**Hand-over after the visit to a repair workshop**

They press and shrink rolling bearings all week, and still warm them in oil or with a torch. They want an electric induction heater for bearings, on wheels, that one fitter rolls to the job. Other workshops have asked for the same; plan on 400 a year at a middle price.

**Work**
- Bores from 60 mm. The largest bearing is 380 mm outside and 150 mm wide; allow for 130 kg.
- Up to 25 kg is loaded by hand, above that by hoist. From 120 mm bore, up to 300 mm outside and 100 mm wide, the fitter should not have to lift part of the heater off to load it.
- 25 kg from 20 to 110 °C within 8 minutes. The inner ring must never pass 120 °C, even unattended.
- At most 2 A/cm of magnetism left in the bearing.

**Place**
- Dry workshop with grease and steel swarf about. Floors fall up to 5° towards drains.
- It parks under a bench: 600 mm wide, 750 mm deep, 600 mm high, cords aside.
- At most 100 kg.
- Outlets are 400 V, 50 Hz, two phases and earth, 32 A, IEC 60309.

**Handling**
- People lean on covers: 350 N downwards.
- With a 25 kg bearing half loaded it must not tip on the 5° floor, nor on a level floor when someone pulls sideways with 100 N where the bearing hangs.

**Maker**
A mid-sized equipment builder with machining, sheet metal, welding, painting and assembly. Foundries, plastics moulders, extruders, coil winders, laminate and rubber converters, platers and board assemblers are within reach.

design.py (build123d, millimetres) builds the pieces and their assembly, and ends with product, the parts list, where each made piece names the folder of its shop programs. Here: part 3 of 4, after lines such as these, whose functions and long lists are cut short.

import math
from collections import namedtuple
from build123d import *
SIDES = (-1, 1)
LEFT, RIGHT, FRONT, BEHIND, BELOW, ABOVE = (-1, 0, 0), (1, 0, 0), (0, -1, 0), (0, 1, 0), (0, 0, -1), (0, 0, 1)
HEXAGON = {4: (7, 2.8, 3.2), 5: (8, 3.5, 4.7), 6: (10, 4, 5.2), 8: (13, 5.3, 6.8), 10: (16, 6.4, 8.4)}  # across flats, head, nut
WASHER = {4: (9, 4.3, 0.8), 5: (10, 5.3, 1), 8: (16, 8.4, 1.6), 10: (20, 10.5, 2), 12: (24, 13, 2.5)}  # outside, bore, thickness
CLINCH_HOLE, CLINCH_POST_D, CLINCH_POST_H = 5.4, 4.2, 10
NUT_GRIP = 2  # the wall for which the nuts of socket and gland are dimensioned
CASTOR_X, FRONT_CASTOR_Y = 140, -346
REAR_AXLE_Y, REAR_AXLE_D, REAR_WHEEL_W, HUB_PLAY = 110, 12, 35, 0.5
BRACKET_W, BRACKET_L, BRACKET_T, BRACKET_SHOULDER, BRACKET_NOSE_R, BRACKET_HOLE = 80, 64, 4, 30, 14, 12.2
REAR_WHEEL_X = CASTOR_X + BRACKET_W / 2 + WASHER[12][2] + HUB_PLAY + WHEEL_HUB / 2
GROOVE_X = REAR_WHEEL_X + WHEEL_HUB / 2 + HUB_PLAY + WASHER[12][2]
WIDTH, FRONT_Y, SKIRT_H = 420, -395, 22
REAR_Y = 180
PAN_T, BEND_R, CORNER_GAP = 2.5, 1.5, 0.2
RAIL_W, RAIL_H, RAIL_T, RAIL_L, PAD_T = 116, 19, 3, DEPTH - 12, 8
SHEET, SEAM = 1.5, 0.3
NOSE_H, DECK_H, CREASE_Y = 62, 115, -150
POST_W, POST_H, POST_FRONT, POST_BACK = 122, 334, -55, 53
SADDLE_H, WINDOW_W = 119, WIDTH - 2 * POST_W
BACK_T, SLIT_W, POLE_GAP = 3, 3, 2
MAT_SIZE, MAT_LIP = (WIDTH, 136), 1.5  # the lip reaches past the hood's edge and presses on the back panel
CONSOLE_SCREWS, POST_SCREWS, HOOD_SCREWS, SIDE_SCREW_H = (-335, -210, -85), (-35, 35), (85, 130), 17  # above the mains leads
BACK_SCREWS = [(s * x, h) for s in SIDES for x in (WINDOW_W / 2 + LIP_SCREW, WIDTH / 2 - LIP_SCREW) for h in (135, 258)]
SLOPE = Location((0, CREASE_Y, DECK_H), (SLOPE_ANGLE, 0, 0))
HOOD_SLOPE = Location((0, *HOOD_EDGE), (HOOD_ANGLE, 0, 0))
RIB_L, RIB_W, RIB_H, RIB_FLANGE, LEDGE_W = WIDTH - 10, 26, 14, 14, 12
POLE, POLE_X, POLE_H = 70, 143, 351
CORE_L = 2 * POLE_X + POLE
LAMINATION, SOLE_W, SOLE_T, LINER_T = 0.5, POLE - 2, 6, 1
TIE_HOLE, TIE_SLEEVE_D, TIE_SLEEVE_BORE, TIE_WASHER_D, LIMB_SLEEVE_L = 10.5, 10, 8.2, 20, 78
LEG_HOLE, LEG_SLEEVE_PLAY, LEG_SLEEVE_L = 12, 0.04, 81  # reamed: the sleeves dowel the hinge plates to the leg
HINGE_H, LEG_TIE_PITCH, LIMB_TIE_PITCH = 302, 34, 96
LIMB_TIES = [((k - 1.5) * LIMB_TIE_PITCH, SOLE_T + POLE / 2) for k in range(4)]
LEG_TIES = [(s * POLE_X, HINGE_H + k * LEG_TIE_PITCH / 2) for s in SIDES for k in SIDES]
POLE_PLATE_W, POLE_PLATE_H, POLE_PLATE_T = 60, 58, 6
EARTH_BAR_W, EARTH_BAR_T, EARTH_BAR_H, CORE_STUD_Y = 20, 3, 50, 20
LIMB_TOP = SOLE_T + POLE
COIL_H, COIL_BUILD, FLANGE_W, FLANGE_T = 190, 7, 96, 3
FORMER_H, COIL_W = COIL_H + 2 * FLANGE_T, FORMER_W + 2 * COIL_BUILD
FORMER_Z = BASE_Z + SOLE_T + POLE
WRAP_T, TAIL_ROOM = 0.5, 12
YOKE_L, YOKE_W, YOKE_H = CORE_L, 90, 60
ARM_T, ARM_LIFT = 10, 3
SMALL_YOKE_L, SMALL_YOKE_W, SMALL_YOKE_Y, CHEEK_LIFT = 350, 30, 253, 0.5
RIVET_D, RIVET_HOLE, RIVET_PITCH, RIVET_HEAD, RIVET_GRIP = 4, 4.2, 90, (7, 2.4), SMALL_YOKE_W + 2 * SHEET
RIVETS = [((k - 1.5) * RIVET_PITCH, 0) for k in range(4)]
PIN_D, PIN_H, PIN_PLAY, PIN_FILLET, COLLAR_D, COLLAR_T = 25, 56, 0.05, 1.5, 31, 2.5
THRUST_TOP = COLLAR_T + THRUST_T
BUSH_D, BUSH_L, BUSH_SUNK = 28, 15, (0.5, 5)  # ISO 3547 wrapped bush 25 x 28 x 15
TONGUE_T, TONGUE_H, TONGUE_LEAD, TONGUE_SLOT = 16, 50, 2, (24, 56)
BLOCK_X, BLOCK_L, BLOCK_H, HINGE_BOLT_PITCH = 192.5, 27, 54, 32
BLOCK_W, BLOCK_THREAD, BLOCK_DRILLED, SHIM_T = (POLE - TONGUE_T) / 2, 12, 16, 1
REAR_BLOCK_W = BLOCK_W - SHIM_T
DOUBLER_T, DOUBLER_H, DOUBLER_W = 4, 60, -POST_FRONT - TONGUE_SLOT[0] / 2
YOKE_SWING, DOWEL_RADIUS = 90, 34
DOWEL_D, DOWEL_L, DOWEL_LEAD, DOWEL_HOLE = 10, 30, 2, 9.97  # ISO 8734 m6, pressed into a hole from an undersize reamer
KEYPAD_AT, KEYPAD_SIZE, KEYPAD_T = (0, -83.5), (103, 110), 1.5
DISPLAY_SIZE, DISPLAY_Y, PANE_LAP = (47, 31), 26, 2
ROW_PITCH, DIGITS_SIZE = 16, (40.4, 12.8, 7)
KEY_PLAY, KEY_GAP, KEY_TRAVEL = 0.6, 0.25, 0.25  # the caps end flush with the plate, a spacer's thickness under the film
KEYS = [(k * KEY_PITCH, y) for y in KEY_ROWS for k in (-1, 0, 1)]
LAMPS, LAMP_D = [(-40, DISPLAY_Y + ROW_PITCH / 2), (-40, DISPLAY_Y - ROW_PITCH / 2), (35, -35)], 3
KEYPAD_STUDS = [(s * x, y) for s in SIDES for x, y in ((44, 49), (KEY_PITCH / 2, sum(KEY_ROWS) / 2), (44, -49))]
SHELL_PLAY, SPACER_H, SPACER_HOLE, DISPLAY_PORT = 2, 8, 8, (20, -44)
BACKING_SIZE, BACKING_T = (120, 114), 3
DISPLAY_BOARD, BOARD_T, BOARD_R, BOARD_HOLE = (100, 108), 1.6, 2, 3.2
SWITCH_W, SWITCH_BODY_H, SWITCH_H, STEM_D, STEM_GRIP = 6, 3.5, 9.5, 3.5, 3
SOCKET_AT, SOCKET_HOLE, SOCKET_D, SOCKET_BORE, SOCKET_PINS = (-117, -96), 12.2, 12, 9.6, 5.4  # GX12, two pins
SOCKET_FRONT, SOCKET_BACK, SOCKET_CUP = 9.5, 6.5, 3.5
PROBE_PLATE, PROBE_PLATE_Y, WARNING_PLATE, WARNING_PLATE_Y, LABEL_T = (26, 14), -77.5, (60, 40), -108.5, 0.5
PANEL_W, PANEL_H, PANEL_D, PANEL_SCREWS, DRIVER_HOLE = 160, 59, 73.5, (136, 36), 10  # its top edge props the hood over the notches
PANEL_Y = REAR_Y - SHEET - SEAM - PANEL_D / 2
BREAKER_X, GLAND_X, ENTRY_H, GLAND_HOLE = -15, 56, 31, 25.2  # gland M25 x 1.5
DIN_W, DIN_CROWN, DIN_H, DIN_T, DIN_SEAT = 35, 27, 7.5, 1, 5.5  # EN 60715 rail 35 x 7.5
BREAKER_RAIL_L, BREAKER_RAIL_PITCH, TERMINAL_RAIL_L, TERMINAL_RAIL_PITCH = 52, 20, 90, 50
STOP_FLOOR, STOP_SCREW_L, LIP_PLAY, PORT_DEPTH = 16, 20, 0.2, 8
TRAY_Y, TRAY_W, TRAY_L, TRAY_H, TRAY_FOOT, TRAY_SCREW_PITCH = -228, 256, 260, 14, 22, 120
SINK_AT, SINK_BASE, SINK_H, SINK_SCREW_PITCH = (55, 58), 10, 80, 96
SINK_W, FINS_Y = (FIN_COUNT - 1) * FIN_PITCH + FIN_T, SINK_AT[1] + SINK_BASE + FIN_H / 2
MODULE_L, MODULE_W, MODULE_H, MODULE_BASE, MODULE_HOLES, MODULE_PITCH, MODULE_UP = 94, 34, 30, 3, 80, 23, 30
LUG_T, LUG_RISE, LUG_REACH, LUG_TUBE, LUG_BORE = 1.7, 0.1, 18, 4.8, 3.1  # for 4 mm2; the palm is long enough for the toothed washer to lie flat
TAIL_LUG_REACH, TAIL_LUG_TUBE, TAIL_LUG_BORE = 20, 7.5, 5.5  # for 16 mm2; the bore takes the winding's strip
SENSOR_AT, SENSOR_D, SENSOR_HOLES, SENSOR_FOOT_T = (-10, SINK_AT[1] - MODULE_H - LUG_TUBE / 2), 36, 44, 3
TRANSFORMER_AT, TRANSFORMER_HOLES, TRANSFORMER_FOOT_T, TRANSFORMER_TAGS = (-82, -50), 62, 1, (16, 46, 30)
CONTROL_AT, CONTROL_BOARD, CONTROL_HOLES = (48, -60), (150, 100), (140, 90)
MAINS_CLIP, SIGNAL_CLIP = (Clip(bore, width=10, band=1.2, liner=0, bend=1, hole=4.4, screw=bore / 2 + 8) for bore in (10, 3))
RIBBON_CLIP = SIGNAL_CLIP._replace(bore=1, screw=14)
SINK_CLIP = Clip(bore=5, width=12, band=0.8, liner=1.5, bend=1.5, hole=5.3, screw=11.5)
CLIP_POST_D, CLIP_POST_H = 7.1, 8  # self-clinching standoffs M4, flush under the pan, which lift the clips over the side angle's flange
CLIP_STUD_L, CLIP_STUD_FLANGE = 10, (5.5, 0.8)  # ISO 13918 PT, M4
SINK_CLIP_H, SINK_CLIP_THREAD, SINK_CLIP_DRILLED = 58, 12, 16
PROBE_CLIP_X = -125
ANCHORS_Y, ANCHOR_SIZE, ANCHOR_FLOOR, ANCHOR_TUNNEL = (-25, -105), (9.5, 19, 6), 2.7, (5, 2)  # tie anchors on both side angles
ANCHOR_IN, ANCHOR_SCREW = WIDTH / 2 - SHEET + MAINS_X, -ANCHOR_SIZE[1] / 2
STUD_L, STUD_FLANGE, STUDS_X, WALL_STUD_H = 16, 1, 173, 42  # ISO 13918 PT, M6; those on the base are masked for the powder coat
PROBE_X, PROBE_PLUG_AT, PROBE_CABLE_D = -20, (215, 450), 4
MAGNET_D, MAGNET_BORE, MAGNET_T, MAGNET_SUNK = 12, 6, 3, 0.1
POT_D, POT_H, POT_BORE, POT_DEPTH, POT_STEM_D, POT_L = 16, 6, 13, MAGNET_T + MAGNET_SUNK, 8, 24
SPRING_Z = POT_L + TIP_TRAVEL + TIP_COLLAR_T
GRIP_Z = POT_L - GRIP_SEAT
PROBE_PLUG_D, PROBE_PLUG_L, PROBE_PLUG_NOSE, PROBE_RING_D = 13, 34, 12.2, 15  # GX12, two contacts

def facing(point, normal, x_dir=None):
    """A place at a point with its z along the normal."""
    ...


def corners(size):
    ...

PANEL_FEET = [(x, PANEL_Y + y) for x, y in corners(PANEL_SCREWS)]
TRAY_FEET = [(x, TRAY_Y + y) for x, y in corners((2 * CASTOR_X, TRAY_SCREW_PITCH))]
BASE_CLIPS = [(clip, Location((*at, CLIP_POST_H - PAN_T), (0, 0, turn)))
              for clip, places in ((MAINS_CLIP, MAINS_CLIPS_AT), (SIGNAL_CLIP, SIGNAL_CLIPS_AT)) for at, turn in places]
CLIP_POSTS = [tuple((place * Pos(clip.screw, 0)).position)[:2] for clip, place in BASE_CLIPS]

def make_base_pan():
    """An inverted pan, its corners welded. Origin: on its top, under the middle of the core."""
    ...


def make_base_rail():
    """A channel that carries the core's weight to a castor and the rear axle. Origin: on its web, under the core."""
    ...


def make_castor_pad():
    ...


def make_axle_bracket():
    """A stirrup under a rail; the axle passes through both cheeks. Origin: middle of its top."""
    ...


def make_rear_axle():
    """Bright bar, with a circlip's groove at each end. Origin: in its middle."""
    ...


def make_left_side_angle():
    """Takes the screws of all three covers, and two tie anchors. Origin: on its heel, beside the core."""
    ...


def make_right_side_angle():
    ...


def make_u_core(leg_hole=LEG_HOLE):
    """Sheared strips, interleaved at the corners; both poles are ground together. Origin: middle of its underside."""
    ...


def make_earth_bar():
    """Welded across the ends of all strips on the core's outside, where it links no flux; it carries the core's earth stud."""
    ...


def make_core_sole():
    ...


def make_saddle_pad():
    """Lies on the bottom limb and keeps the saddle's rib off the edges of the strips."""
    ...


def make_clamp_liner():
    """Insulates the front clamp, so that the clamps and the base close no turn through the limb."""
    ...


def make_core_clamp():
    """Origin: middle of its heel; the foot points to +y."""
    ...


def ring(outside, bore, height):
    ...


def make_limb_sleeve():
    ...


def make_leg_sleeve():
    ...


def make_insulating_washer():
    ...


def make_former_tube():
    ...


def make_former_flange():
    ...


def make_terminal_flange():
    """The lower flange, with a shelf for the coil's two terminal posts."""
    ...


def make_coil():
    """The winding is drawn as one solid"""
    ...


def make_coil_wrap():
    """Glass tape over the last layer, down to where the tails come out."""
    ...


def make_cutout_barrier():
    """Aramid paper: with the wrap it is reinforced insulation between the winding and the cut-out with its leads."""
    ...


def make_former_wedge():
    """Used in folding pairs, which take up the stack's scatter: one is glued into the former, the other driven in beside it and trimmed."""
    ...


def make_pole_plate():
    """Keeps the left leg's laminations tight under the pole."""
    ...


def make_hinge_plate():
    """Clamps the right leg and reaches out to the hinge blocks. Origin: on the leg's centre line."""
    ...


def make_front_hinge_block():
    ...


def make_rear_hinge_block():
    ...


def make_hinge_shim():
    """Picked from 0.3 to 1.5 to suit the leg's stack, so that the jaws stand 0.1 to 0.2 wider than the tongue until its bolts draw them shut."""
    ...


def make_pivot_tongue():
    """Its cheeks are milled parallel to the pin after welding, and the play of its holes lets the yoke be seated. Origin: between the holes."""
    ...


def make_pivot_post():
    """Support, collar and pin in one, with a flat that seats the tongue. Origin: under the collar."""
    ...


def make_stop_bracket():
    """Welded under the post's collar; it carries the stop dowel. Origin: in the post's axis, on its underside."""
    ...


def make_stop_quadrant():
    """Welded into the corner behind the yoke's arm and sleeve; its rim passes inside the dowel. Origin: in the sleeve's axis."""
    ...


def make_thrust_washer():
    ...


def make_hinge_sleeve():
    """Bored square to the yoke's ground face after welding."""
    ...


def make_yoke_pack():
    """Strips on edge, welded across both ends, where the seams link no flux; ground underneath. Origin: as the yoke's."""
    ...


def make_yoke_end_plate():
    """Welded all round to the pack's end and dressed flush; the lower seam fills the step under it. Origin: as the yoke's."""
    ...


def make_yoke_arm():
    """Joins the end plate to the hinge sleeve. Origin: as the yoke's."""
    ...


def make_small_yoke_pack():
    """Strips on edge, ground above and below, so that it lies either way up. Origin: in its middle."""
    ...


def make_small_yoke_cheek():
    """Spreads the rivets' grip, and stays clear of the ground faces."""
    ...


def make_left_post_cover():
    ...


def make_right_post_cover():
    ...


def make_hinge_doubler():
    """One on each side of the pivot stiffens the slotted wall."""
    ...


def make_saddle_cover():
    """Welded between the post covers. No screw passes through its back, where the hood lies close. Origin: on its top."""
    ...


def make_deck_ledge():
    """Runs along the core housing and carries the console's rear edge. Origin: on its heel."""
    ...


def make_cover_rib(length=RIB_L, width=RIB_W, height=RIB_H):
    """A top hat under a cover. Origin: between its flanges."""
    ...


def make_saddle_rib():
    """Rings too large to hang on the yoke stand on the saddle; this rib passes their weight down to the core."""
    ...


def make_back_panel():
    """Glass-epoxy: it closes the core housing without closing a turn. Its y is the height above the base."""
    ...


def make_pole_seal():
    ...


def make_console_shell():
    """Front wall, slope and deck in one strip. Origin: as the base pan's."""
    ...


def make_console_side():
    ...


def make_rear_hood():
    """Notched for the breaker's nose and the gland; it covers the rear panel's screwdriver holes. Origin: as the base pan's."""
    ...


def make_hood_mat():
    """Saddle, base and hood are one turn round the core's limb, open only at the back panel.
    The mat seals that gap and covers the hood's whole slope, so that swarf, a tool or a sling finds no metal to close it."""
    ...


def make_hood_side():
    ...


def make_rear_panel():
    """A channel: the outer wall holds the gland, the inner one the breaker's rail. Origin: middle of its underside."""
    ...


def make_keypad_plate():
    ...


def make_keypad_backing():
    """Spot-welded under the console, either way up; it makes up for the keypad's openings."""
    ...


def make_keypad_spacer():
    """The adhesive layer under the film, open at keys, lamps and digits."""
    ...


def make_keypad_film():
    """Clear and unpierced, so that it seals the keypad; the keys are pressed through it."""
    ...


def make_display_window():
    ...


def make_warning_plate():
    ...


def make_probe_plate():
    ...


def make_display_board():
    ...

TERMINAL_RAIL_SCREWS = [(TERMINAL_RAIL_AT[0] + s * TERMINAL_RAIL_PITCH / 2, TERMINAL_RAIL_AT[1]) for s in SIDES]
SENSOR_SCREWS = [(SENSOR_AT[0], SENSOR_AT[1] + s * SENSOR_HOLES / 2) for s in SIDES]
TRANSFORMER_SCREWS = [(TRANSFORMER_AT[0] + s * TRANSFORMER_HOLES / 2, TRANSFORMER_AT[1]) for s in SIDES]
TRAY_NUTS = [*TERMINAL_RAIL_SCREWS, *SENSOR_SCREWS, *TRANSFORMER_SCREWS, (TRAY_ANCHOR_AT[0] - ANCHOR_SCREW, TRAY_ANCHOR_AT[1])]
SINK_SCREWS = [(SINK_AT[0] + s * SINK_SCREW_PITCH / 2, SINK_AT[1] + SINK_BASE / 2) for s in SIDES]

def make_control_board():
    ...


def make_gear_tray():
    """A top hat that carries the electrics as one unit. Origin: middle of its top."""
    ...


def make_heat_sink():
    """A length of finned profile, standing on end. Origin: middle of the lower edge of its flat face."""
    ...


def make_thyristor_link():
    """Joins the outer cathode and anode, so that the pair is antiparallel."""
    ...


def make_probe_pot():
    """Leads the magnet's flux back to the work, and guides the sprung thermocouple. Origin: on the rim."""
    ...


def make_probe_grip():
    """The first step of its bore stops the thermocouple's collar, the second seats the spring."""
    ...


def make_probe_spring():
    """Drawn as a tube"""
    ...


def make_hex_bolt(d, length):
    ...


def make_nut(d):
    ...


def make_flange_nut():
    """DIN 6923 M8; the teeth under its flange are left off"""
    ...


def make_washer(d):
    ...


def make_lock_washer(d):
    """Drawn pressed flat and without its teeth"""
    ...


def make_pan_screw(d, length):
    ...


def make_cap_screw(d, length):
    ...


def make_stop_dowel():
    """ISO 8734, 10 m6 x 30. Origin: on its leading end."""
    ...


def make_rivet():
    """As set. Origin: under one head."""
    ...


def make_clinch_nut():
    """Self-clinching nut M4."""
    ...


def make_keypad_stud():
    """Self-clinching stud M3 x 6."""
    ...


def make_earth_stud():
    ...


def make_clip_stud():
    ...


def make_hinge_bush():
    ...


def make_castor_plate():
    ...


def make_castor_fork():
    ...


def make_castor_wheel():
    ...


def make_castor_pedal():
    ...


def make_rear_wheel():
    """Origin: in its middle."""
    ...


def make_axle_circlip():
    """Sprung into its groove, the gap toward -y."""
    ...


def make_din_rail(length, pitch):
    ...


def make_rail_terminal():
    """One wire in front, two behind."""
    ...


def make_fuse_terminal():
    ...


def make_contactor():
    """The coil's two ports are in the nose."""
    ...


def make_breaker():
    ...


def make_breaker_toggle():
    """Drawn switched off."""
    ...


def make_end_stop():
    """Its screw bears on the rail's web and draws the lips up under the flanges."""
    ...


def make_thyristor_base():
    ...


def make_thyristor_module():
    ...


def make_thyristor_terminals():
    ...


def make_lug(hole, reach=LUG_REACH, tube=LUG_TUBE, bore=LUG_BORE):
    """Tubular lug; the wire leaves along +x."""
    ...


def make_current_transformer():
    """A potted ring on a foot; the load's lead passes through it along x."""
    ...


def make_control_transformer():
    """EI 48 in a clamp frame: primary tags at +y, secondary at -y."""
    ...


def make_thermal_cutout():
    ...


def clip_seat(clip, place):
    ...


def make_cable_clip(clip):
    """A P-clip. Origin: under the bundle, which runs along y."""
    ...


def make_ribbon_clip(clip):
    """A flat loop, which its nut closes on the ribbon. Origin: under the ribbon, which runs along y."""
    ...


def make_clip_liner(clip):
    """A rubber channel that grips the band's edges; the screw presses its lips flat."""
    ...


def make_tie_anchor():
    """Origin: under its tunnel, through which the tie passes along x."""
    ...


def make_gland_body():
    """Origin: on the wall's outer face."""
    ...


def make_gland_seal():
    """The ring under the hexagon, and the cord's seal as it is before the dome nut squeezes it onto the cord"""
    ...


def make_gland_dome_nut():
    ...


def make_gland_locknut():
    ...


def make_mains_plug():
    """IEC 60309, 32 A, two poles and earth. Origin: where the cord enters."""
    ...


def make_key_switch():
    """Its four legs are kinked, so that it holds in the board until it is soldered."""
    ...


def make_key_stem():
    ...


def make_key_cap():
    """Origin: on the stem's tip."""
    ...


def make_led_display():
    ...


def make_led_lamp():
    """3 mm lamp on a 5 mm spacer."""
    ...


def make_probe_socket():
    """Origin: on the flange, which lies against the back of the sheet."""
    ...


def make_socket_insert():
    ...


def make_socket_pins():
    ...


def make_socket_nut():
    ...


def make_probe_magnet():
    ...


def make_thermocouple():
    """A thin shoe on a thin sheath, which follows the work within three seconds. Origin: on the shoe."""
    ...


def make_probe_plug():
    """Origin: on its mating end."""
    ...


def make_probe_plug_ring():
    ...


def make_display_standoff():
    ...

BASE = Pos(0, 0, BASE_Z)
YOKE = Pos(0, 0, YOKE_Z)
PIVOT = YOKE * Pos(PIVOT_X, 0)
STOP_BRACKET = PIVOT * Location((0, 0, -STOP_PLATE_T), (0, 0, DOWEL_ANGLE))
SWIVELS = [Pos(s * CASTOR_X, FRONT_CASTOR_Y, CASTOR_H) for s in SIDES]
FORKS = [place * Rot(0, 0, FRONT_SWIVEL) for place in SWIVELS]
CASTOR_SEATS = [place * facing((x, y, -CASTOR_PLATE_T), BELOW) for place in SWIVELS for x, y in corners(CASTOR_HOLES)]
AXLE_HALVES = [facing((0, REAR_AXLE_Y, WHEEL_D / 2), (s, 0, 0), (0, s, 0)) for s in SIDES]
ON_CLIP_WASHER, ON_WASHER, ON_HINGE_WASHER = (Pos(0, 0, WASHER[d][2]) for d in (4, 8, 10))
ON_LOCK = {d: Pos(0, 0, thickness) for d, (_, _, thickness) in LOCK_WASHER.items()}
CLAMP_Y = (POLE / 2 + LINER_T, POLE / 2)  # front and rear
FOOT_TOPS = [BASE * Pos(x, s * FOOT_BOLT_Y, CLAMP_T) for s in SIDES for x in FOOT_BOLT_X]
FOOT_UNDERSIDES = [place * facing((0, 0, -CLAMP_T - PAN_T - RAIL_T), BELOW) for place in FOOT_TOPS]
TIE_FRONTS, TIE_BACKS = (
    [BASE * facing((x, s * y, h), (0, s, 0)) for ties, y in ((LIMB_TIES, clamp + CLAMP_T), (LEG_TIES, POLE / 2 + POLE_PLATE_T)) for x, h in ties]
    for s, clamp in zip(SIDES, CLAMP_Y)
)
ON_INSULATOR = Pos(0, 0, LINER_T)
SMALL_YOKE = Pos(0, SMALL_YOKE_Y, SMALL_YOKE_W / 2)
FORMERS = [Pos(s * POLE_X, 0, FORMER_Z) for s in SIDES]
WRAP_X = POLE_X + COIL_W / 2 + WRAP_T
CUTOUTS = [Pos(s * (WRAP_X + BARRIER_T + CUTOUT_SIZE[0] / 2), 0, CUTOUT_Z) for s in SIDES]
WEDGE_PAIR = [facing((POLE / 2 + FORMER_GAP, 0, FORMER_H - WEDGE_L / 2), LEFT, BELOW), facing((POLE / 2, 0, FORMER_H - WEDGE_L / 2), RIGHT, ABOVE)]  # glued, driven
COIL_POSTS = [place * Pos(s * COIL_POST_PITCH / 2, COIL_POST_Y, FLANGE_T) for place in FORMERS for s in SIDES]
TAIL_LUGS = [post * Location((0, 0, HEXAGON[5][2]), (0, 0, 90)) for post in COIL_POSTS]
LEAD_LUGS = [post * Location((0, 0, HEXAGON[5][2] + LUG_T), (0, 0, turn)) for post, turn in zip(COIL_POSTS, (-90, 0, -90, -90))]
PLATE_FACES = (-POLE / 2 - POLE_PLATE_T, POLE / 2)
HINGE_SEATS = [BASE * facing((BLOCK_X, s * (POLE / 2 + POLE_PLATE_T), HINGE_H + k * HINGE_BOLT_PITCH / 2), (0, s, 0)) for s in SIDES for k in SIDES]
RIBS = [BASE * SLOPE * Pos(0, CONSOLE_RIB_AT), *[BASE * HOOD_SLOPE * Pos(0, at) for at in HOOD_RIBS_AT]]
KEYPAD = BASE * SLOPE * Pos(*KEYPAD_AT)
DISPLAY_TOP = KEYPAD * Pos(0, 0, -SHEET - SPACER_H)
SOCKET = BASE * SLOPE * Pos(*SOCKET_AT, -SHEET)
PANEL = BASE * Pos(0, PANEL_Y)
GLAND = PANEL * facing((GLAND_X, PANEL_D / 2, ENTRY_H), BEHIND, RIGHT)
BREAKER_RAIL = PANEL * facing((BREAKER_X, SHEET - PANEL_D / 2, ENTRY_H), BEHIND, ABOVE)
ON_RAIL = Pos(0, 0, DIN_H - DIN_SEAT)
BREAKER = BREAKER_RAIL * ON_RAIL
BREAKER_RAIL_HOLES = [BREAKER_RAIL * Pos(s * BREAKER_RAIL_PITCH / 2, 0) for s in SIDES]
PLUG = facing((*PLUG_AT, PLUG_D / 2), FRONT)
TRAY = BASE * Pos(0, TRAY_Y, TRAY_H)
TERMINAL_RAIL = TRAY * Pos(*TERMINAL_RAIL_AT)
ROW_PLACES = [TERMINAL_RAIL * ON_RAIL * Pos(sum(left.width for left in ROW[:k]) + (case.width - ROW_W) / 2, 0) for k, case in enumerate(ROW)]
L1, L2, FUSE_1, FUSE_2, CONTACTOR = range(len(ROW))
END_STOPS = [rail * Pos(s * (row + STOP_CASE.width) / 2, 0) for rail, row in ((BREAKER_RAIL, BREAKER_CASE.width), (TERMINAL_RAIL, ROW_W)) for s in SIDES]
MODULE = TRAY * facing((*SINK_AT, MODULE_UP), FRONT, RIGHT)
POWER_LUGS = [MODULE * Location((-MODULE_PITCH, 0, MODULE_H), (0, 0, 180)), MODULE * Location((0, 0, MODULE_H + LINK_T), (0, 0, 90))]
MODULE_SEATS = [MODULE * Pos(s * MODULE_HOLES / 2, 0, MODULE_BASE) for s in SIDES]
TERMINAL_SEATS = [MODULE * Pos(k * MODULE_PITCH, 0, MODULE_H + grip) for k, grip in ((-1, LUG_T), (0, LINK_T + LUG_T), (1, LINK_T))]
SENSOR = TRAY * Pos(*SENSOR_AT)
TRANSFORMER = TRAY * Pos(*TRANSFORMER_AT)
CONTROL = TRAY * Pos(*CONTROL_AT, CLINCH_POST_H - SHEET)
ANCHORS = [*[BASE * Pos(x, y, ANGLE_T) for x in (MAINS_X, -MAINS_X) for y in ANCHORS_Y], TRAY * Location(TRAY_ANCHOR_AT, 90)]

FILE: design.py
CLIP_STUDS = {clip: RIBS[0] * facing((x - clip.screw, 0, -SHEET - RIB_H), BELOW, LEFT) for clip, x in ((SIGNAL_CLIP, PROBE_CLIP_X), (RIBBON_CLIP, DISPLAY_PORT[0]))}
NYLON_CLIPS = [*[(clip, BASE * place) for clip, place in BASE_CLIPS], *[(clip, stud * Pos(-clip.screw, 0, CLIP_STUD_FLANGE[1])) for clip, stud in CLIP_STUDS.items()]]
CLIP_SEATS = [clip_seat(clip, place) for clip, place in NYLON_CLIPS]
CLIPS = {size: [place for clip, place in NYLON_CLIPS if clip is size] for size in (MAINS_CLIP, SIGNAL_CLIP, RIBBON_CLIP)}
CLIPS[SINK_CLIP] = [TRAY * Pos(*SINK_AT) * facing((SINK_W / 2, SINK_BASE / 2, SINK_CLIP_H + SINK_CLIP.screw), RIGHT, BELOW)]
SINK_CLIP_SEAT = clip_seat(SINK_CLIP, CLIPS[SINK_CLIP][0])

PROBE = BASE * facing((PROBE_X, REAR_Y, POT_D / 2 + 1 - SKIRT_H), BEHIND)
PROBE_PLUG = facing((*PROBE_PLUG_AT, PROBE_RING_D / 2), FRONT, RIGHT)

# Earth studs: the cord's, then a pair for each lead from the base to rear hood, console, core housing, hinge, rear panel, core and gear tray
WALL_X = WIDTH / 2 - SHEET
EARTH_STUDS = [BASE * place for place in (
    facing((108, 135, 0), ABOVE, LEFT),
    facing((165, 92, 0), ABOVE, LEFT), facing((WALL_X, 90, WALL_STUD_H), LEFT, ABOVE),
    facing((STUDS_X, -230, 0), ABOVE, FRONT), facing((WALL_X, -200, WALL_STUD_H), LEFT, FRONT),
    facing((-168, -170, 0), ABOVE, BEHIND), facing((-WALL_X, -30, 45), RIGHT, FRONT),
    facing((STUDS_X, -180, 0), ABOVE, BEHIND), facing((BLOCK_X + BLOCK_L / 4, (TONGUE_T + REAR_BLOCK_W) / 2, HINGE_H - BLOCK_H / 2), BELOW, FRONT),
    facing((142, 115, 0), ABOVE, LEFT), facing((GLAND_X, PANEL_Y - PANEL_D / 2 + SHEET, ENTRY_H), BEHIND, RIGHT),
    facing((-150, 112, 0), ABOVE, FRONT), facing((-CORE_L / 2 - EARTH_BAR_T, CORE_STUD_Y, EARTH_BAR_H), LEFT, BEHIND),
    facing((-STUDS_X, -285, 0), ABOVE, FRONT), facing((-110, -335, TRAY_H), ABOVE, LEFT),
)]
BASE_STUDS = (1, 2, 4, 6, 8, 10, 12, 14)
CORD_STUD, HOOD_STUD, CONSOLE_STUD, HOUSING_STUD, HINGE_STUD, PANEL_STUD, CORE_STUD, TRAY_STUD = BASE_STUDS
COVER_STUDS = (HOOD_STUD, CONSOLE_STUD, HOUSING_STUD)
LUG_LEVEL = STUD_FLANGE + HEXAGON[6][2]
EARTH_LUGS = [stud * Pos(0, 0, LUG_LEVEL) for stud in EARTH_STUDS]


def side_seats(screws):
    return [BASE * facing((s * WIDTH / 2, y, SIDE_SCREW_H), (s, 0, 0)) for s in SIDES for y in screws]


if __name__ == "__main__":
    washer, nut_m8, nut_m6, nut_m5, clinch_nut = make_washer(8), make_nut(8), make_nut(6), make_nut(5), make_clinch_nut()
    screw_m3, screw_m4, screw_m5, screw_m6 = make_pan_screw(3, 6), make_pan_screw(4, 8), make_pan_screw(5, 12), make_cap_screw(6, 12)
    swivel_bolt, foot_bolt, leg_bolt, limb_bolt = (make_hex_bolt(8, length) for length in (12, 25, 95, 100))
    insulating_washer, earth_stud, earth_lug, power_lug = make_insulating_washer(), make_earth_stud(), make_lug(6.4), make_lug(5.3)

    assembly = Compound(children=[
        BASE * make_base_pan(),  # Base pan-1
        *[BASE * Pos(s * CASTOR_X, 0, -PAN_T) * make_base_rail() for s in SIDES],  # Base rail
        *[place * make_castor_pad() for place in SWIVELS],  # Castor pad
        BASE * Pos(-WALL_X, 0) * make_left_side_angle(),  # Left side angle-1
        BASE * Pos(WALL_X, 0) * make_right_side_angle(),  # Right side angle-1
        *[BASE * facing((x, y, -PAN_T), BELOW) * clinch_nut for x, y in PANEL_FEET + TRAY_FEET],  # Pan clinch nut
        *[place * make_castor_plate() for place in SWIVELS],  # Front castor plate
        *[place * make_castor_fork() for place in FORKS],  # Front castor fork
        *[place * make_castor_wheel() for place in FORKS],  # Front castor wheel
        *[place * make_castor_pedal() for place in FORKS],  # Front castor pedal
        *[place * make_lock_washer(8) for place in CASTOR_SEATS],  # Castor washer
        *[place * ON_LOCK[8] * swivel_bolt for place in CASTOR_SEATS],  # Front castor bolt
        *[BASE * Pos(s * CASTOR_X, REAR_AXLE_Y, -PAN_T - RAIL_T) * make_axle_bracket() for s in SIDES],  # Axle bracket
        AXLE_HALVES[1] * make_rear_axle(),  # Rear axle-1
        *[half * Pos(0, 0, x) * make_washer(12) for x in (CASTOR_X + BRACKET_W / 2, GROOVE_X - WASHER[12][2]) for half in AXLE_HALVES],  # Axle washer
        *[half * Pos(0, 0, REAR_WHEEL_X) * make_rear_wheel() for half in AXLE_HALVES],  # Rear wheel
        *[half * Pos(0, 0, GROOVE_X) * make_axle_circlip() for half in AXLE_HALVES],  # Axle circlip

        BASE * make_core_sole(),  # Core sole-1
        BASE * Pos(0, 0, SOLE_T) * make_u_core(),  # U core-1
        BASE * facing((-CORE_L / 2, 0, EARTH_BAR_H), LEFT, BEHIND) * make_earth_bar(),  # Earth bar-1
        BASE * facing((0, -POLE / 2, SOLE_T + POLE / 2), FRONT, RIGHT) * make_clamp_liner(),  # Clamp liner-1
        *[BASE * Rot(0, 0, turn) * Pos(0, y) * make_core_clamp() for turn, y in zip((180, 0), CLAMP_Y)],  # Core clamp
        *[BASE * facing((x, -(LIMB_SLEEVE_L + LINER_T) / 2, h), BEHIND) * make_limb_sleeve() for x, h in LIMB_TIES],  # Limb sleeve
        *[BASE * facing((x, -LEG_SLEEVE_L / 2, h), BEHIND) * make_leg_sleeve() for x, h in LEG_TIES],  # Leg sleeve
        *[place * insulating_washer for place in TIE_FRONTS + TIE_BACKS],  # Insulating washer
        *[place * ON_INSULATOR * washer for place in TIE_FRONTS + TIE_BACKS],  # Tie washer
        *[place * ON_INSULATOR * ON_WASHER * limb_bolt for place in TIE_FRONTS[:4]],  # Limb tie bolt
        *[place * ON_INSULATOR * ON_WASHER * leg_bolt for place in TIE_FRONTS[4:]],  # Leg tie bolt
        *[place * ON_INSULATOR * ON_WASHER * nut_m8 for place in TIE_BACKS],  # Tie nut
        *[place * washer for place in FOOT_TOPS],  # Clamp washer
        *[place * ON_WASHER * foot_bolt for place in FOOT_TOPS],  # Clamp bolt
        *[place * make_flange_nut() for place in FOOT_UNDERSIDES],  # Clamp nut
        *[place * make_former_tube() for place in FORMERS],  # Former tube
        *[place * make_terminal_flange() for place in FORMERS],  # Terminal flange
        *[place * Pos(0, 0, FLANGE_T + COIL_H) * make_former_flange() for place in FORMERS],  # Former flange
        *[place * Pos(0, 0, FLANGE_T) * make_coil() for place in FORMERS],  # Coil
        *[place * Pos(0, 0, FLANGE_T + TAIL_ROOM) * make_coil_wrap() for place in FORMERS],  # Coil wrap
        *[place * facing((0, 0, -FLANGE_T), BELOW) * make_hex_bolt(5, 20) for place in COIL_POSTS],  # Coil terminal bolt
        *[place * nut_m5 for place in COIL_POSTS],  # Coil seat nut
        *[place * make_lug(5.3, TAIL_LUG_REACH, TAIL_LUG_TUBE, TAIL_LUG_BORE) for place in TAIL_LUGS],  # Tail lug
        *[place * power_lug for place in LEAD_LUGS],  # Coil lug
        *[place * Pos(0, 0, LUG_T) * make_lock_washer(5) for place in LEAD_LUGS],  # Coil lock washer
        *[place * Pos(0, 0, LUG_T) * ON_LOCK[5] * nut_m5 for place in LEAD_LUGS],  # Coil terminal nut
        *[place * Rot(0, 0, 90 * k) * seat * make_former_wedge() for seat in WEDGE_PAIR for place in FORMERS for k in range(4)],  # Former wedge
        *[facing((s * WRAP_X, 0, FORMER_Z + FORMER_H / 2), (s, 0, 0), ABOVE) * make_cutout_barrier() for s in SIDES],  # Cutout barrier
        *[place * make_thermal_cutout() for place in CUTOUTS],  # Thermal cutout
        *[BASE * facing((-POLE_X, y, HINGE_H), BEHIND, RIGHT) * make_pole_plate() for y in PLATE_FACES],  # Pole plate

        *[BASE * facing((POLE_X, y, HINGE_H), BEHIND, RIGHT) * make_hinge_plate() for y in PLATE_FACES],  # Hinge plate
        BASE * facing((BLOCK_X, -POLE / 2, HINGE_H), BEHIND, RIGHT) * make_front_hinge_block(),  # Front hinge block-1
        BASE * facing((BLOCK_X, TONGUE_T / 2, HINGE_H), BEHIND, RIGHT) * make_rear_hinge_block(),  # Rear hinge block-1
        BASE * facing((BLOCK_X, POLE / 2 - SHIM_T, HINGE_H), BEHIND, RIGHT) * make_hinge_shim(),  # Hinge shim-1
        *[place * make_washer(10) for place in HINGE_SEATS],  # Hinge washer
        *[place * ON_HINGE_WASHER * make_hex_bolt(10, 18) for place in HINGE_SEATS[:2]],  # Front block bolt
        *[place * ON_HINGE_WASHER * make_hex_bolt(10, 65) for place in HINGE_SEATS[2:]],  # Hinge bolt
        BASE * facing((BLOCK_X, POLE / 2 + POLE_PLATE_T, HINGE_H), BEHIND) * make_cap_screw(5, 16),  # Rear block screw-1
        BASE * facing((BLOCK_X, 0, HINGE_H), BEHIND, RIGHT) * make_pivot_tongue(),  # Pivot tongue-1
        PIVOT * make_pivot_post(),  # Pivot post-1
        STOP_BRACKET * make_stop_bracket(),  # Stop bracket-1
        STOP_BRACKET * Pos(DOWEL_RADIUS, 0, -DOWEL_LEAD) * make_stop_dowel(),  # Stop dowel-1
        PIVOT * Pos(0, 0, COLLAR_T) * make_thrust_washer(),  # Thrust washer-1
        PIVOT * Pos(0, 0, ARM_LIFT) * make_hinge_sleeve(),  # Hinge sleeve-1
        PIVOT * Pos(0, 0, ARM_LIFT) * make_stop_quadrant(),  # Stop quadrant-1
        *[PIVOT * Pos(0, 0, z) * make_hinge_bush() for z in (THRUST_TOP + BUSH_SUNK[0], YOKE_H - BUSH_SUNK[1] - BUSH_L)],  # Hinge bush
        YOKE * make_yoke_arm(),  # Yoke arm-1
        YOKE * make_yoke_end_plate(),  # Yoke end plate-1
        YOKE * make_yoke_pack(),  # Yoke pack-1
        SMALL_YOKE * make_small_yoke_pack(),  # Small yoke pack-1
        *[SMALL_YOKE * facing((0, s * SMALL_YOKE_W / 2, 0), (0, s, 0), RIGHT) * make_small_yoke_cheek() for s in SIDES],  # Small yoke cheek
        *[SMALL_YOKE * facing((x, -RIVET_GRIP / 2, z), FRONT) * make_rivet() for x, z in RIVETS],  # Rivet

        BASE * Pos(-POLE_X, 0) * make_left_post_cover(),  # Left post cover-1
        BASE * Pos(POLE_X, 0) * make_right_post_cover(),  # Right post cover-1
        *[BASE * facing((WIDTH / 2, s * (TONGUE_SLOT[0] + DOUBLER_W) / 2, POST_H - DOUBLER_H / 2), RIGHT, BEHIND) * make_hinge_doubler() for s in SIDES],  # Hinge doubler
        BASE * Pos(0, 0, SADDLE_H) * make_saddle_cover(),  # Saddle cover-1
        BASE * Pos(0, 0, SADDLE_H - SHEET) * make_saddle_rib(),  # Saddle rib-1
        BASE * Pos(0, 0, LIMB_TOP) * make_saddle_pad(),  # Saddle pad-1
        BASE * Pos(0, POST_FRONT, DECK_H - SHEET) * make_deck_ledge(),  # Deck ledge-1
        *[BASE * facing((x, POST_BACK - SHEET, h), FRONT) * clinch_nut for x, h in BACK_SCREWS],  # Housing clinch nut
        BASE * facing((0, POST_BACK + BACK_T, 0), FRONT, RIGHT) * make_back_panel(),  # Back panel-1
        *[BASE * facing((x, POST_BACK + BACK_T, h), BEHIND) * screw_m4 for x, h in BACK_SCREWS],  # Back panel screw
        *[BASE * Pos(s * POLE_X, 0, POST_H) * make_pole_seal() for s in SIDES],  # Pole seal
        BASE * make_console_shell(),  # Console shell-1
        *[BASE * Pos(s * (WIDTH - SHEET) / 2, 0) * make_console_side() for s in SIDES],  # Console side
        BASE * make_rear_hood(),  # Rear hood-1
        *[BASE * Pos(s * (WIDTH - SHEET) / 2, 0) * make_hood_side() for s in SIDES],  # Hood side
        BASE * HOOD_SLOPE * Pos(0, MAT_SIZE[1] / 2 - MAT_LIP) * make_hood_mat(),  # Hood mat-1
        *[place * Pos(0, 0, -SHEET) * make_cover_rib() for place in RIBS],  # Cover rib
        *[place * screw_m4 for place in side_seats(POST_SCREWS)],  # Housing screw
        *[place * screw_m4 for place in side_seats(CONSOLE_SCREWS)],  # Console screw
        *[place * screw_m4 for place in side_seats(HOOD_SCREWS)],  # Hood screw
        BASE * Pos(0, WARNING_PLATE_Y, DECK_H) * make_warning_plate(),  # Warning plate-1
        BASE * SLOPE * Pos(SOCKET_AT[0], PROBE_PLATE_Y) * make_probe_plate(),  # Probe plate-1

        KEYPAD * Pos(0, 0, -SHEET - BACKING_T) * make_keypad_backing(),  # Keypad backing-1
        KEYPAD * make_keypad_plate(),  # Keypad plate-1
        KEYPAD * Pos(0, 0, KEYPAD_T) * make_keypad_spacer(),  # Keypad spacer-1
        KEYPAD * Pos(0, 0, KEYPAD_T + KEY_GAP) * make_keypad_film(),  # Keypad film-1
        KEYPAD * Pos(0, DISPLAY_Y) * make_display_window(),  # Display window-1
        *[KEYPAD * facing((x, y, KEYPAD_T), BELOW) * make_keypad_stud() for x, y in KEYPAD_STUDS],  # Keypad stud
        *[DISPLAY_TOP * Pos(x, y) * make_display_standoff() for x, y in KEYPAD_STUDS],  # Display standoff
        DISPLAY_TOP * Pos(0, 0, -BOARD_T) * make_display_board(),  # Display board-1
        *[DISPLAY_TOP * facing((x, y, -BOARD_T), BELOW) * screw_m3 for x, y in KEYPAD_STUDS],  # Display board screw
        *[DISPLAY_TOP * Pos(x, y) * make_key_switch() for x, y in KEYS],  # Key switch
        *[DISPLAY_TOP * Pos(x, y) * make_key_stem() for x, y in KEYS],  # Key stem
        *[DISPLAY_TOP * Pos(x, y, SWITCH_H) * make_key_cap() for x, y in KEYS],  # Key cap
        *[DISPLAY_TOP * Pos(0, DISPLAY_Y + s * ROW_PITCH / 2) * make_led_display() for s in SIDES],  # LED display
        *[DISPLAY_TOP * Pos(x, y) * make_led_lamp() for x, y in LAMPS],  # LED lamp
        SOCKET * make_probe_socket(),  # Probe socket-1
        SOCKET * make_socket_insert(),  # Socket insert-1
        SOCKET * make_socket_pins(),  # Socket pins-1
        SOCKET * Pos(0, 0, SHEET - NUT_GRIP) * make_socket_nut(),  # Socket nut-1

        PANEL * make_rear_panel(),  # Rear panel-1
        *[BASE * Pos(x, y, SHEET) * screw_m4 for x, y in PANEL_FEET],  # Rear panel screw
        *[place * facing((0, 0, -SHEET), BELOW) * clinch_nut for place in BREAKER_RAIL_HOLES],  # Panel clinch nut
        BREAKER_RAIL * make_din_rail(BREAKER_RAIL_L, BREAKER_RAIL_PITCH),  # Breaker rail-1
        *[place * Pos(0, 0, DIN_T) * screw_m4 for place in BREAKER_RAIL_HOLES],  # Breaker rail screw
        BREAKER * make_breaker(),  # Circuit breaker-1
        BREAKER * make_breaker_toggle(),  # Breaker toggle-1
        *[place * ON_RAIL * Pos(0, 0, LIP_PLAY) * make_end_stop() for place in END_STOPS],  # End stop
        *[place * Pos(0, 0, DIN_T + STOP_SCREW_L) * make_pan_screw(3, STOP_SCREW_L) for place in END_STOPS],  # End stop screw
        GLAND * make_gland_body(),  # Cable gland-1
        GLAND * make_gland_seal(),  # Gland seal-1
        GLAND * make_gland_dome_nut(),  # Gland dome nut-1
        GLAND * Pos(0, 0, NUT_GRIP - SHEET) * make_gland_locknut(),  # Gland locknut-1
        PLUG * make_mains_plug(),  # Mains plug-1

        *[BASE * Pos(x, y, -PAN_T) * ring(CLIP_POST_D, 4, CLIP_POST_H) for x, y in CLIP_POSTS],  # Clip standoff
        *[place * make_cable_clip(MAINS_CLIP) for place in CLIPS[MAINS_CLIP]],  # Cable clip
        *[place * make_cable_clip(SIGNAL_CLIP) for place in CLIPS[SIGNAL_CLIP]],  # Small cable clip
        CLIPS[RIBBON_CLIP][0] * make_ribbon_clip(RIBBON_CLIP),  # Ribbon clip-1
        *[place * make_washer(4) for place in CLIP_SEATS],  # Clip washer
        *[place * ON_CLIP_WASHER * screw_m4 for place in CLIP_SEATS[:len(CLIP_POSTS)]],  # Clip screw
        *[place * make_clip_stud() for place in CLIP_STUDS.values()],  # Clip stud
        *[place * ON_CLIP_WASHER * make_nut(4) for place in CLIP_SEATS[len(CLIP_POSTS):]],  # Clip nut
        CLIPS[SINK_CLIP][0] * make_cable_clip(SINK_CLIP),  # Sink clip-1
        CLIPS[SINK_CLIP][0] * make_clip_liner(SINK_CLIP),  # Sink clip liner-1
        SINK_CLIP_SEAT * make_washer(5),  # Sink clip washer-1
        SINK_CLIP_SEAT * Pos(0, 0, WASHER[5][2]) * make_cap_screw(5, 12),  # Sink clip screw-1
        *[place * make_tie_anchor() for place in ANCHORS],  # Tie anchor
        *[place * Pos(0, ANCHOR_SCREW, ANCHOR_FLOOR) * make_pan_screw(4, 6) for place in ANCHORS],  # Anchor screw
        *[place * earth_stud for place in EARTH_STUDS],  # Earth stud
        *[place * Pos(0, 0, STUD_FLANGE) * nut_m6 for place in EARTH_STUDS],  # Earth seat nut
        *[place * earth_lug for place in EARTH_LUGS],  # Earth lug
        *[place * Pos(0, 0, LUG_T) * make_lock_washer(6) for place in EARTH_LUGS],  # Earth lock washer
        *[place * Pos(0, 0, LUG_T) * ON_LOCK[6] * nut_m6 for place in EARTH_LUGS],  # Earth nut

        TRAY * make_gear_tray(),  # Gear tray-1
        *[BASE * Pos(x, y, SHEET) * screw_m4 for x, y in TRAY_FEET],  # Tray screw
        *[TRAY * facing((x, y, -SHEET), BELOW) * clinch_nut for x, y in TRAY_NUTS],  # Tray clinch nut
        TRAY * Pos(*SINK_AT) * make_heat_sink(),  # Heat sink-1
        *[TRAY * facing((x, y, -SHEET), BELOW) * screw_m4 for x, y in SINK_SCREWS],  # Sink screw
        MODULE * make_thyristor_base(),  # Thyristor base-1
        MODULE * make_thyristor_module(),  # Thyristor module-1
        MODULE * make_thyristor_terminals(),  # Thyristor terminals-1
        *[place * make_lock_washer(6) for place in MODULE_SEATS],  # Module lock washer
        *[place * ON_LOCK[6] * screw_m6 for place in MODULE_SEATS],  # Module screw
        MODULE * Pos(MODULE_PITCH / 2, 0, MODULE_H) * make_thyristor_link(),  # Thyristor link-1
        *[place * power_lug for place in POWER_LUGS],  # Power lug
        *[place * make_lock_washer(5) for place in TERMINAL_SEATS],  # Terminal lock washer
        *[place * ON_LOCK[5] * screw_m5 for place in TERMINAL_SEATS],  # Terminal screw
        TERMINAL_RAIL * make_din_rail(TERMINAL_RAIL_L, TERMINAL_RAIL_PITCH),  # Terminal rail-1
        *[TRAY * Pos(x, y, DIN_T) * screw_m4 for x, y in TERMINAL_RAIL_SCREWS],  # Terminal rail screw
        *[ROW_PLACES[k] * make_rail_terminal() for k in (L1, L2)],  # Rail terminal
        *[ROW_PLACES[k] * make_fuse_terminal() for k in (FUSE_1, FUSE_2)],  # Fuse terminal
        ROW_PLACES[CONTACTOR] * make_contactor(),  # Contactor-1
        SENSOR * make_current_transformer(),  # Current transformer-1
        *[TRAY * Pos(x, y, SENSOR_FOOT_T) * screw_m4 for x, y in SENSOR_SCREWS],  # Sensor screw
        TRANSFORMER * make_control_transformer(),  # Control transformer-1
        *[TRAY * Pos(x, y, TRANSFORMER_FOOT_T) * screw_m4 for x, y in TRANSFORMER_SCREWS],  # Transformer screw
        *[CONTROL * Pos(x, y, -CLINCH_POST_H) * ring(CLINCH_POST_D, 3, CLINCH_POST_H) for x, y in corners(CONTROL_HOLES)],  # Control standoff
        CONTROL * make_control_board(),  # Control board-1
        *[CONTROL * Pos(x, y, BOARD_T) * screw_m3 for x, y in corners(CONTROL_HOLES)],  # Control board screw

        PROBE * make_probe_pot(),  # Probe pot-1
        PROBE * Pos(0, 0, MAGNET_SUNK) * make_probe_magnet(),  # Probe magnet-1
        PROBE * make_thermocouple(),  # Thermocouple-1
        PROBE * Pos(0, 0, SPRING_Z) * make_probe_spring(),  # Probe spring-1
        PROBE * Pos(0, 0, GRIP_Z) * make_probe_grip(),  # Probe grip-1
        PROBE_PLUG * make_probe_plug(),  # Probe plug-1
        PROBE_PLUG * make_probe_plug_ring(),  # Probe plug ring-1
    ])

    def copies(piece, last, first=1):
        return [f"{piece}-{k}" for k in range(first, last + 1)]

    def point(place, *local):
        return [round(v, 3) for v in (place * Pos(*local)).position]

    def way(place, local):
        return [round(v, 6) for v in (place * Pos(*local)).position - place.position]

    def made(material, finish, *names):
        return {name: {"folder": name.lower().replace(" ", "_"), "material": material, "finish": finish} for name in names}

    def standard(size, *names):
        return {name: {"bought": size} for name in names}

    def bought(name, material, finish, grams, *threads):
        return {"bought": name, "material": material, "finish": finish, "grams": grams, **({"threads": list(threads)} if threads else {})}

    def thread(male, d, pitch, start, end, x=0):
        return {"male": male, "d": d, "pitch": pitch, "from": [x, 0, start], "to": [x, 0, end]}

    def joined(kind, many, hosts):
        """Each copy to its own host, or all of them to the one named."""
        return [[a, b, kind] for a, b in zip(many, [hosts] * len(many) if isinstance(hosts, str) else hosts)]

    def put(what, side=None, travel=30):
        return {"put": [what] if isinstance(what, str) else what, **({"from": list(side), "travel": travel} if side else {})}

    def pressed(*keys):
        return [{"move": {f"{key} key": depth}, "seconds": 0.15} for key in keys for depth in (KEY_TRAVEL, 0)]

    def group(name, *steps):
        return {"group": name, "steps": list(steps)}

    STAINLESS, SILVER, BLACK, EPOXY = "stainless steel", "#aeb3b8 paint", "#17151a paint", "#b9bd8f plastic"
    BRAKED_CASTOR = "swivel castor with brake, 80 x 30 nylon, plate 100 x 85, 120 kg"
    HARD_CLINCH_NUT = "self-clinching nut M4 for stainless sheet, hardened, hole 5.4"
    THYRISTORS = "thyristor pair module 34 mm, 1600 V 90 A"
    KEY_SWITCH = "tactile switch 6 x 6 x 9.5, through-hole, 1.6 N"
    CONNECTOR = "GX aviation connector, 12 mm panel socket, 2 pins, 125 V, 5 A"
    CONNECTOR_PLUG = "cable plug with coupling ring M12 x 1 for a GX12 socket, 2 contacts, 125 V, 5 A"
    CABLE_GLAND = "cable gland M25 x 1.5, cable 9 to 17 mm, nylon, IP68"
    LINED_CLIP = "P-clip 5 mm, band 12 wide, rubber-lined steel, M5"
    MAIN_SWITCH = "miniature circuit breaker with toggle, 2-pole D25, 400 V 25 A, for a 35 mm rail"

    pieces = {
        **made("steel DC01", SILVER, "Base pan"),
        **made("mild steel S235", SILVER, "Base rail", "Castor pad", "Axle bracket", "Left side angle", "Right side angle"),
        **made("structural steel S355", SILVER, "Rear axle"),
        **made("mild steel S235", "zinc steel", "Core clamp"),
        **made("electrical steel M400-50A", "#c4cace paint", "U core"),
        **made("mild steel S235", "#c4cace paint", "Earth bar"),
        **made("electrical steel M400-50A", BLACK, "Yoke pack", "Small yoke pack"),
        **made("G10 laminate", EPOXY, "Core sole", "Saddle pad", "Clamp liner", "Insulating washer", "Terminal flange", "Former flange", "Former wedge"),
        **made("G10 laminate", "#aeb3b8 plastic", "Back panel"),
        **made("filament-wound GRP", EPOXY, "Limb sleeve", "Leg sleeve", "Former tube"),
        **made("copper winding", "copper", "Coil"),
        **made("insulation winding", "#d9c48f plastic", "Coil wrap"),
        **made("aramid paper", "#e6dcc0 plastic", "Cutout barrier"),
        **made("stainless steel 304", STAINLESS, "Pole plate", "Hinge plate", "Front hinge block", "Rear hinge block", "Hinge shim"),
        **made("structural steel S355", "nickel", "Pivot tongue", "Stop bracket"),
        **made("alloy steel 42CrMo4", "nickel", "Pivot post"),
        **made("bronze CuSn12", "bronze", "Thrust washer"),
        **made("structural steel S355", BLACK, "Hinge sleeve", "Yoke arm", "Yoke end plate", "Stop quadrant"),
        **made("stainless steel 304", BLACK, "Small yoke cheek"),
        **made("stainless steel 304", STAINLESS, "Left post cover", "Right post cover", "Hinge doubler", "Saddle cover"),
        **made("stainless steel 304", STAINLESS, "Console shell", "Console side", "Rear hood", "Hood side", "Rear panel"),
        **made("stainless steel 304", STAINLESS, "Cover rib", "Saddle rib", "Deck ledge", "Keypad backing"),
        **made("silicone", "#c4cace rubber", "Pole seal", "Hood mat"),
        **made("aluminium 5052-H32", "#cf4a50 paint", "Warning plate", "Probe plate"),
        **made("aluminium 5052-H32", "#1c222e paint", "Keypad plate"),
        **made("polyester film", "#9faac2 plastic", "Keypad spacer"),
        **made("polyester film", "clear", "Keypad film"),
        **made("acrylic", "#9c1a26 plastic", "Display window"),
        **made("FR4", "green plastic", "Display board", "Control board"),
        **made("galvanised steel DX51D", "zinc steel", "Gear tray"),
        **made("aluminium 6063-T6", "aluminium", "Heat sink"),
        **made("copper ETP", "tin", "Thyristor link"),
        **made("free-cutting steel 11SMnPb30", "nickel", "Probe pot"),
        **made("PEEK", "#b5a58c plastic", "Probe grip"),
        **made("stainless steel 304", STAINLESS, "Probe spring"),

        **standard("ISO4017 M8x12", "Front castor bolt"),
        **standard("ISO4017 M10x18", "Front block bolt"),
        **standard("ISO4017 M8x25", "Clamp bolt"),
        **standard("ISO4017 M8x95", "Leg tie bolt"),
        **standard("ISO4017 M8x100", "Limb tie bolt"),
        **standard("ISO4017 M5x20", "Coil terminal bolt"),
        **standard("ISO4017 M10x65", "Hinge bolt"),  # these and the front block's are class 10.9, tightened to 60 N m
        **standard("ISO4762 M5x12", "Sink clip screw"),
        **standard("ISO4762 M5x16", "Rear block screw"),
        **standard("ISO4762 M6x12", "Module screw"),
        **standard("ISO7089 M4", "Clip washer"),
        **standard("ISO7089 M5", "Sink clip washer"),
        **standard("ISO7089 M8", "Tie washer", "Clamp washer"),
        **standard("ISO7089 M10", "Hinge washer"),
        **standard("ISO7089 M12", "Axle washer"),
        **standard("ISO4032 M8", "Tie nut"),  # with thread-locker, as are the screws of the hinge
        **standard("ISO4032 M6", "Earth seat nut", "Earth nut"),
        **standard("ISO4032 M5", "Coil seat nut", "Coil terminal nut"),
        **standard("ISO4032 M4", "Clip nut"),
        **standard("ISO7045 M5x12", "Terminal screw"),
        **standard("ISO7045 M4x8", "Back panel screw", "Housing screw", "Console screw", "Hood screw", "Rear panel screw", "Breaker rail screw"),
        **standard("ISO7045 M4x8", "Tray screw", "Sink screw", "Terminal rail screw", "Sensor screw", "Transformer screw", "Clip screw"),
        **standard("ISO7045 M4x6", "Anchor screw"),
        **standard("ISO7045 M3x6", "Display board screw", "Control board screw"),
        **standard("ISO7045 M3x20", "End stop screw"),
        **standard("CLINCH M4", "Pan clinch nut", "Tray clinch nut"),
        **standard("STUD M3x6", "Keypad stud"),
        **standard("STANDOFF M3x10", "Control standoff"),
        **standard("STANDOFF M4x8", "Clip standoff"),
        **standard("RIVET 4x33", "Rivet"),

        "Front castor plate": bought(BRAKED_CASTOR, "zinc steel", "zinc steel", 295),
        "Front castor fork": bought(BRAKED_CASTOR, "zinc steel", "zinc steel", 306),
        "Front castor wheel": bought(BRAKED_CASTOR, "PA6", "#d6d4cb plastic", 101),
        "Front castor pedal": bought(BRAKED_CASTOR, "zinc steel", "black lacquer", 51),
        "Rear wheel": bought("nylon wheel 80 x 35, plain bore 12, hub 40, 200 kg", "PA6", "#d6d4cb plastic", 125),
        "Axle circlip": bought("shaft circlip DIN 471 12 x 1, groove 11.5 x 1.1", "spring steel", "blackened spring steel", 0.5),
        "Castor washer": bought("toothed lock washer M8, DIN 6798 A", "spring steel", "zinc steel", 0.7),
        "Clamp nut": bought("serrated flange nut M8, class 8, zinc plated, DIN 6923", "steel, class 8", "zinc steel", 7.9, thread(False, 8, 1.25, 0, 8)),
        **dict.fromkeys(["Housing clinch nut", "Panel clinch nut"], bought(HARD_CLINCH_NUT, "hardened stainless steel A286", STAINLESS, 0.6, thread(False, 4, 0.7, 2, -0.9))),
        "Hinge bush": bought("wrapped composite bush 25 x 28 x 15", "mild steel strip with sintered bronze and PTFE lining", "blackened steel", 14.1),
        "Stop dowel": bought("hardened dowel pin 10 m6 x 30, steel, ISO 8734", "hardened steel, 60 HRC", "ground steel", 18.5),
        "Thermal cutout": bought("bimetal thermal cut-out 130 C in an insulating cap, FEP leads 0.25 mm2, opens when hot, 500 V 2.5 A", "PBT-GF30", "white plastic", 2),
        "Display standoff": bought("hexagon standoff M3 x 8, female-female, 5.5 across flats, brass", "brass", "brass", 1.4, thread(False, 3, 0.5, 0, SPACER_H)),
        "Key switch": bought(KEY_SWITCH, "PA6", "black plastic", 0.25),
        "Key stem": bought(KEY_SWITCH, "acetal (POM)", "grey plastic", 0.09),
        "Key cap": bought("round push-on key cap 12.5 mm for a 3.5 mm stem", "ABS", "#1c222e plastic", 0.7),
        "LED display": bought("LED display, four digits 10 mm, red, 2 V 20 mA", "epoxy", "#5a1018 plastic", 5),
        "LED lamp": bought("red LED of 3 mm on a 5 mm spacer, 2 V 10 mA", "epoxy", "#4a1820 plastic", 0.2),
        "Probe socket": bought(CONNECTOR, "zinc alloy, nickel plated", "nickel", 5.2, thread(True, SOCKET_D, 1, 0, SOCKET_FRONT)),
        "Socket insert": bought(CONNECTOR, "phenolic", "black plastic", 0.6),
        "Socket pins": bought(CONNECTOR, "brass, silver plated", "brass", 0.2),
        "Socket nut": bought(CONNECTOR, "brass, nickel plated", "nickel", 1, thread(False, SOCKET_D, 1, NUT_GRIP, NUT_GRIP + 2)),
        "Breaker rail": bought("DIN rail EN 60715 35 x 7.5, 52 long", "zinc steel", "zinc steel", 18),
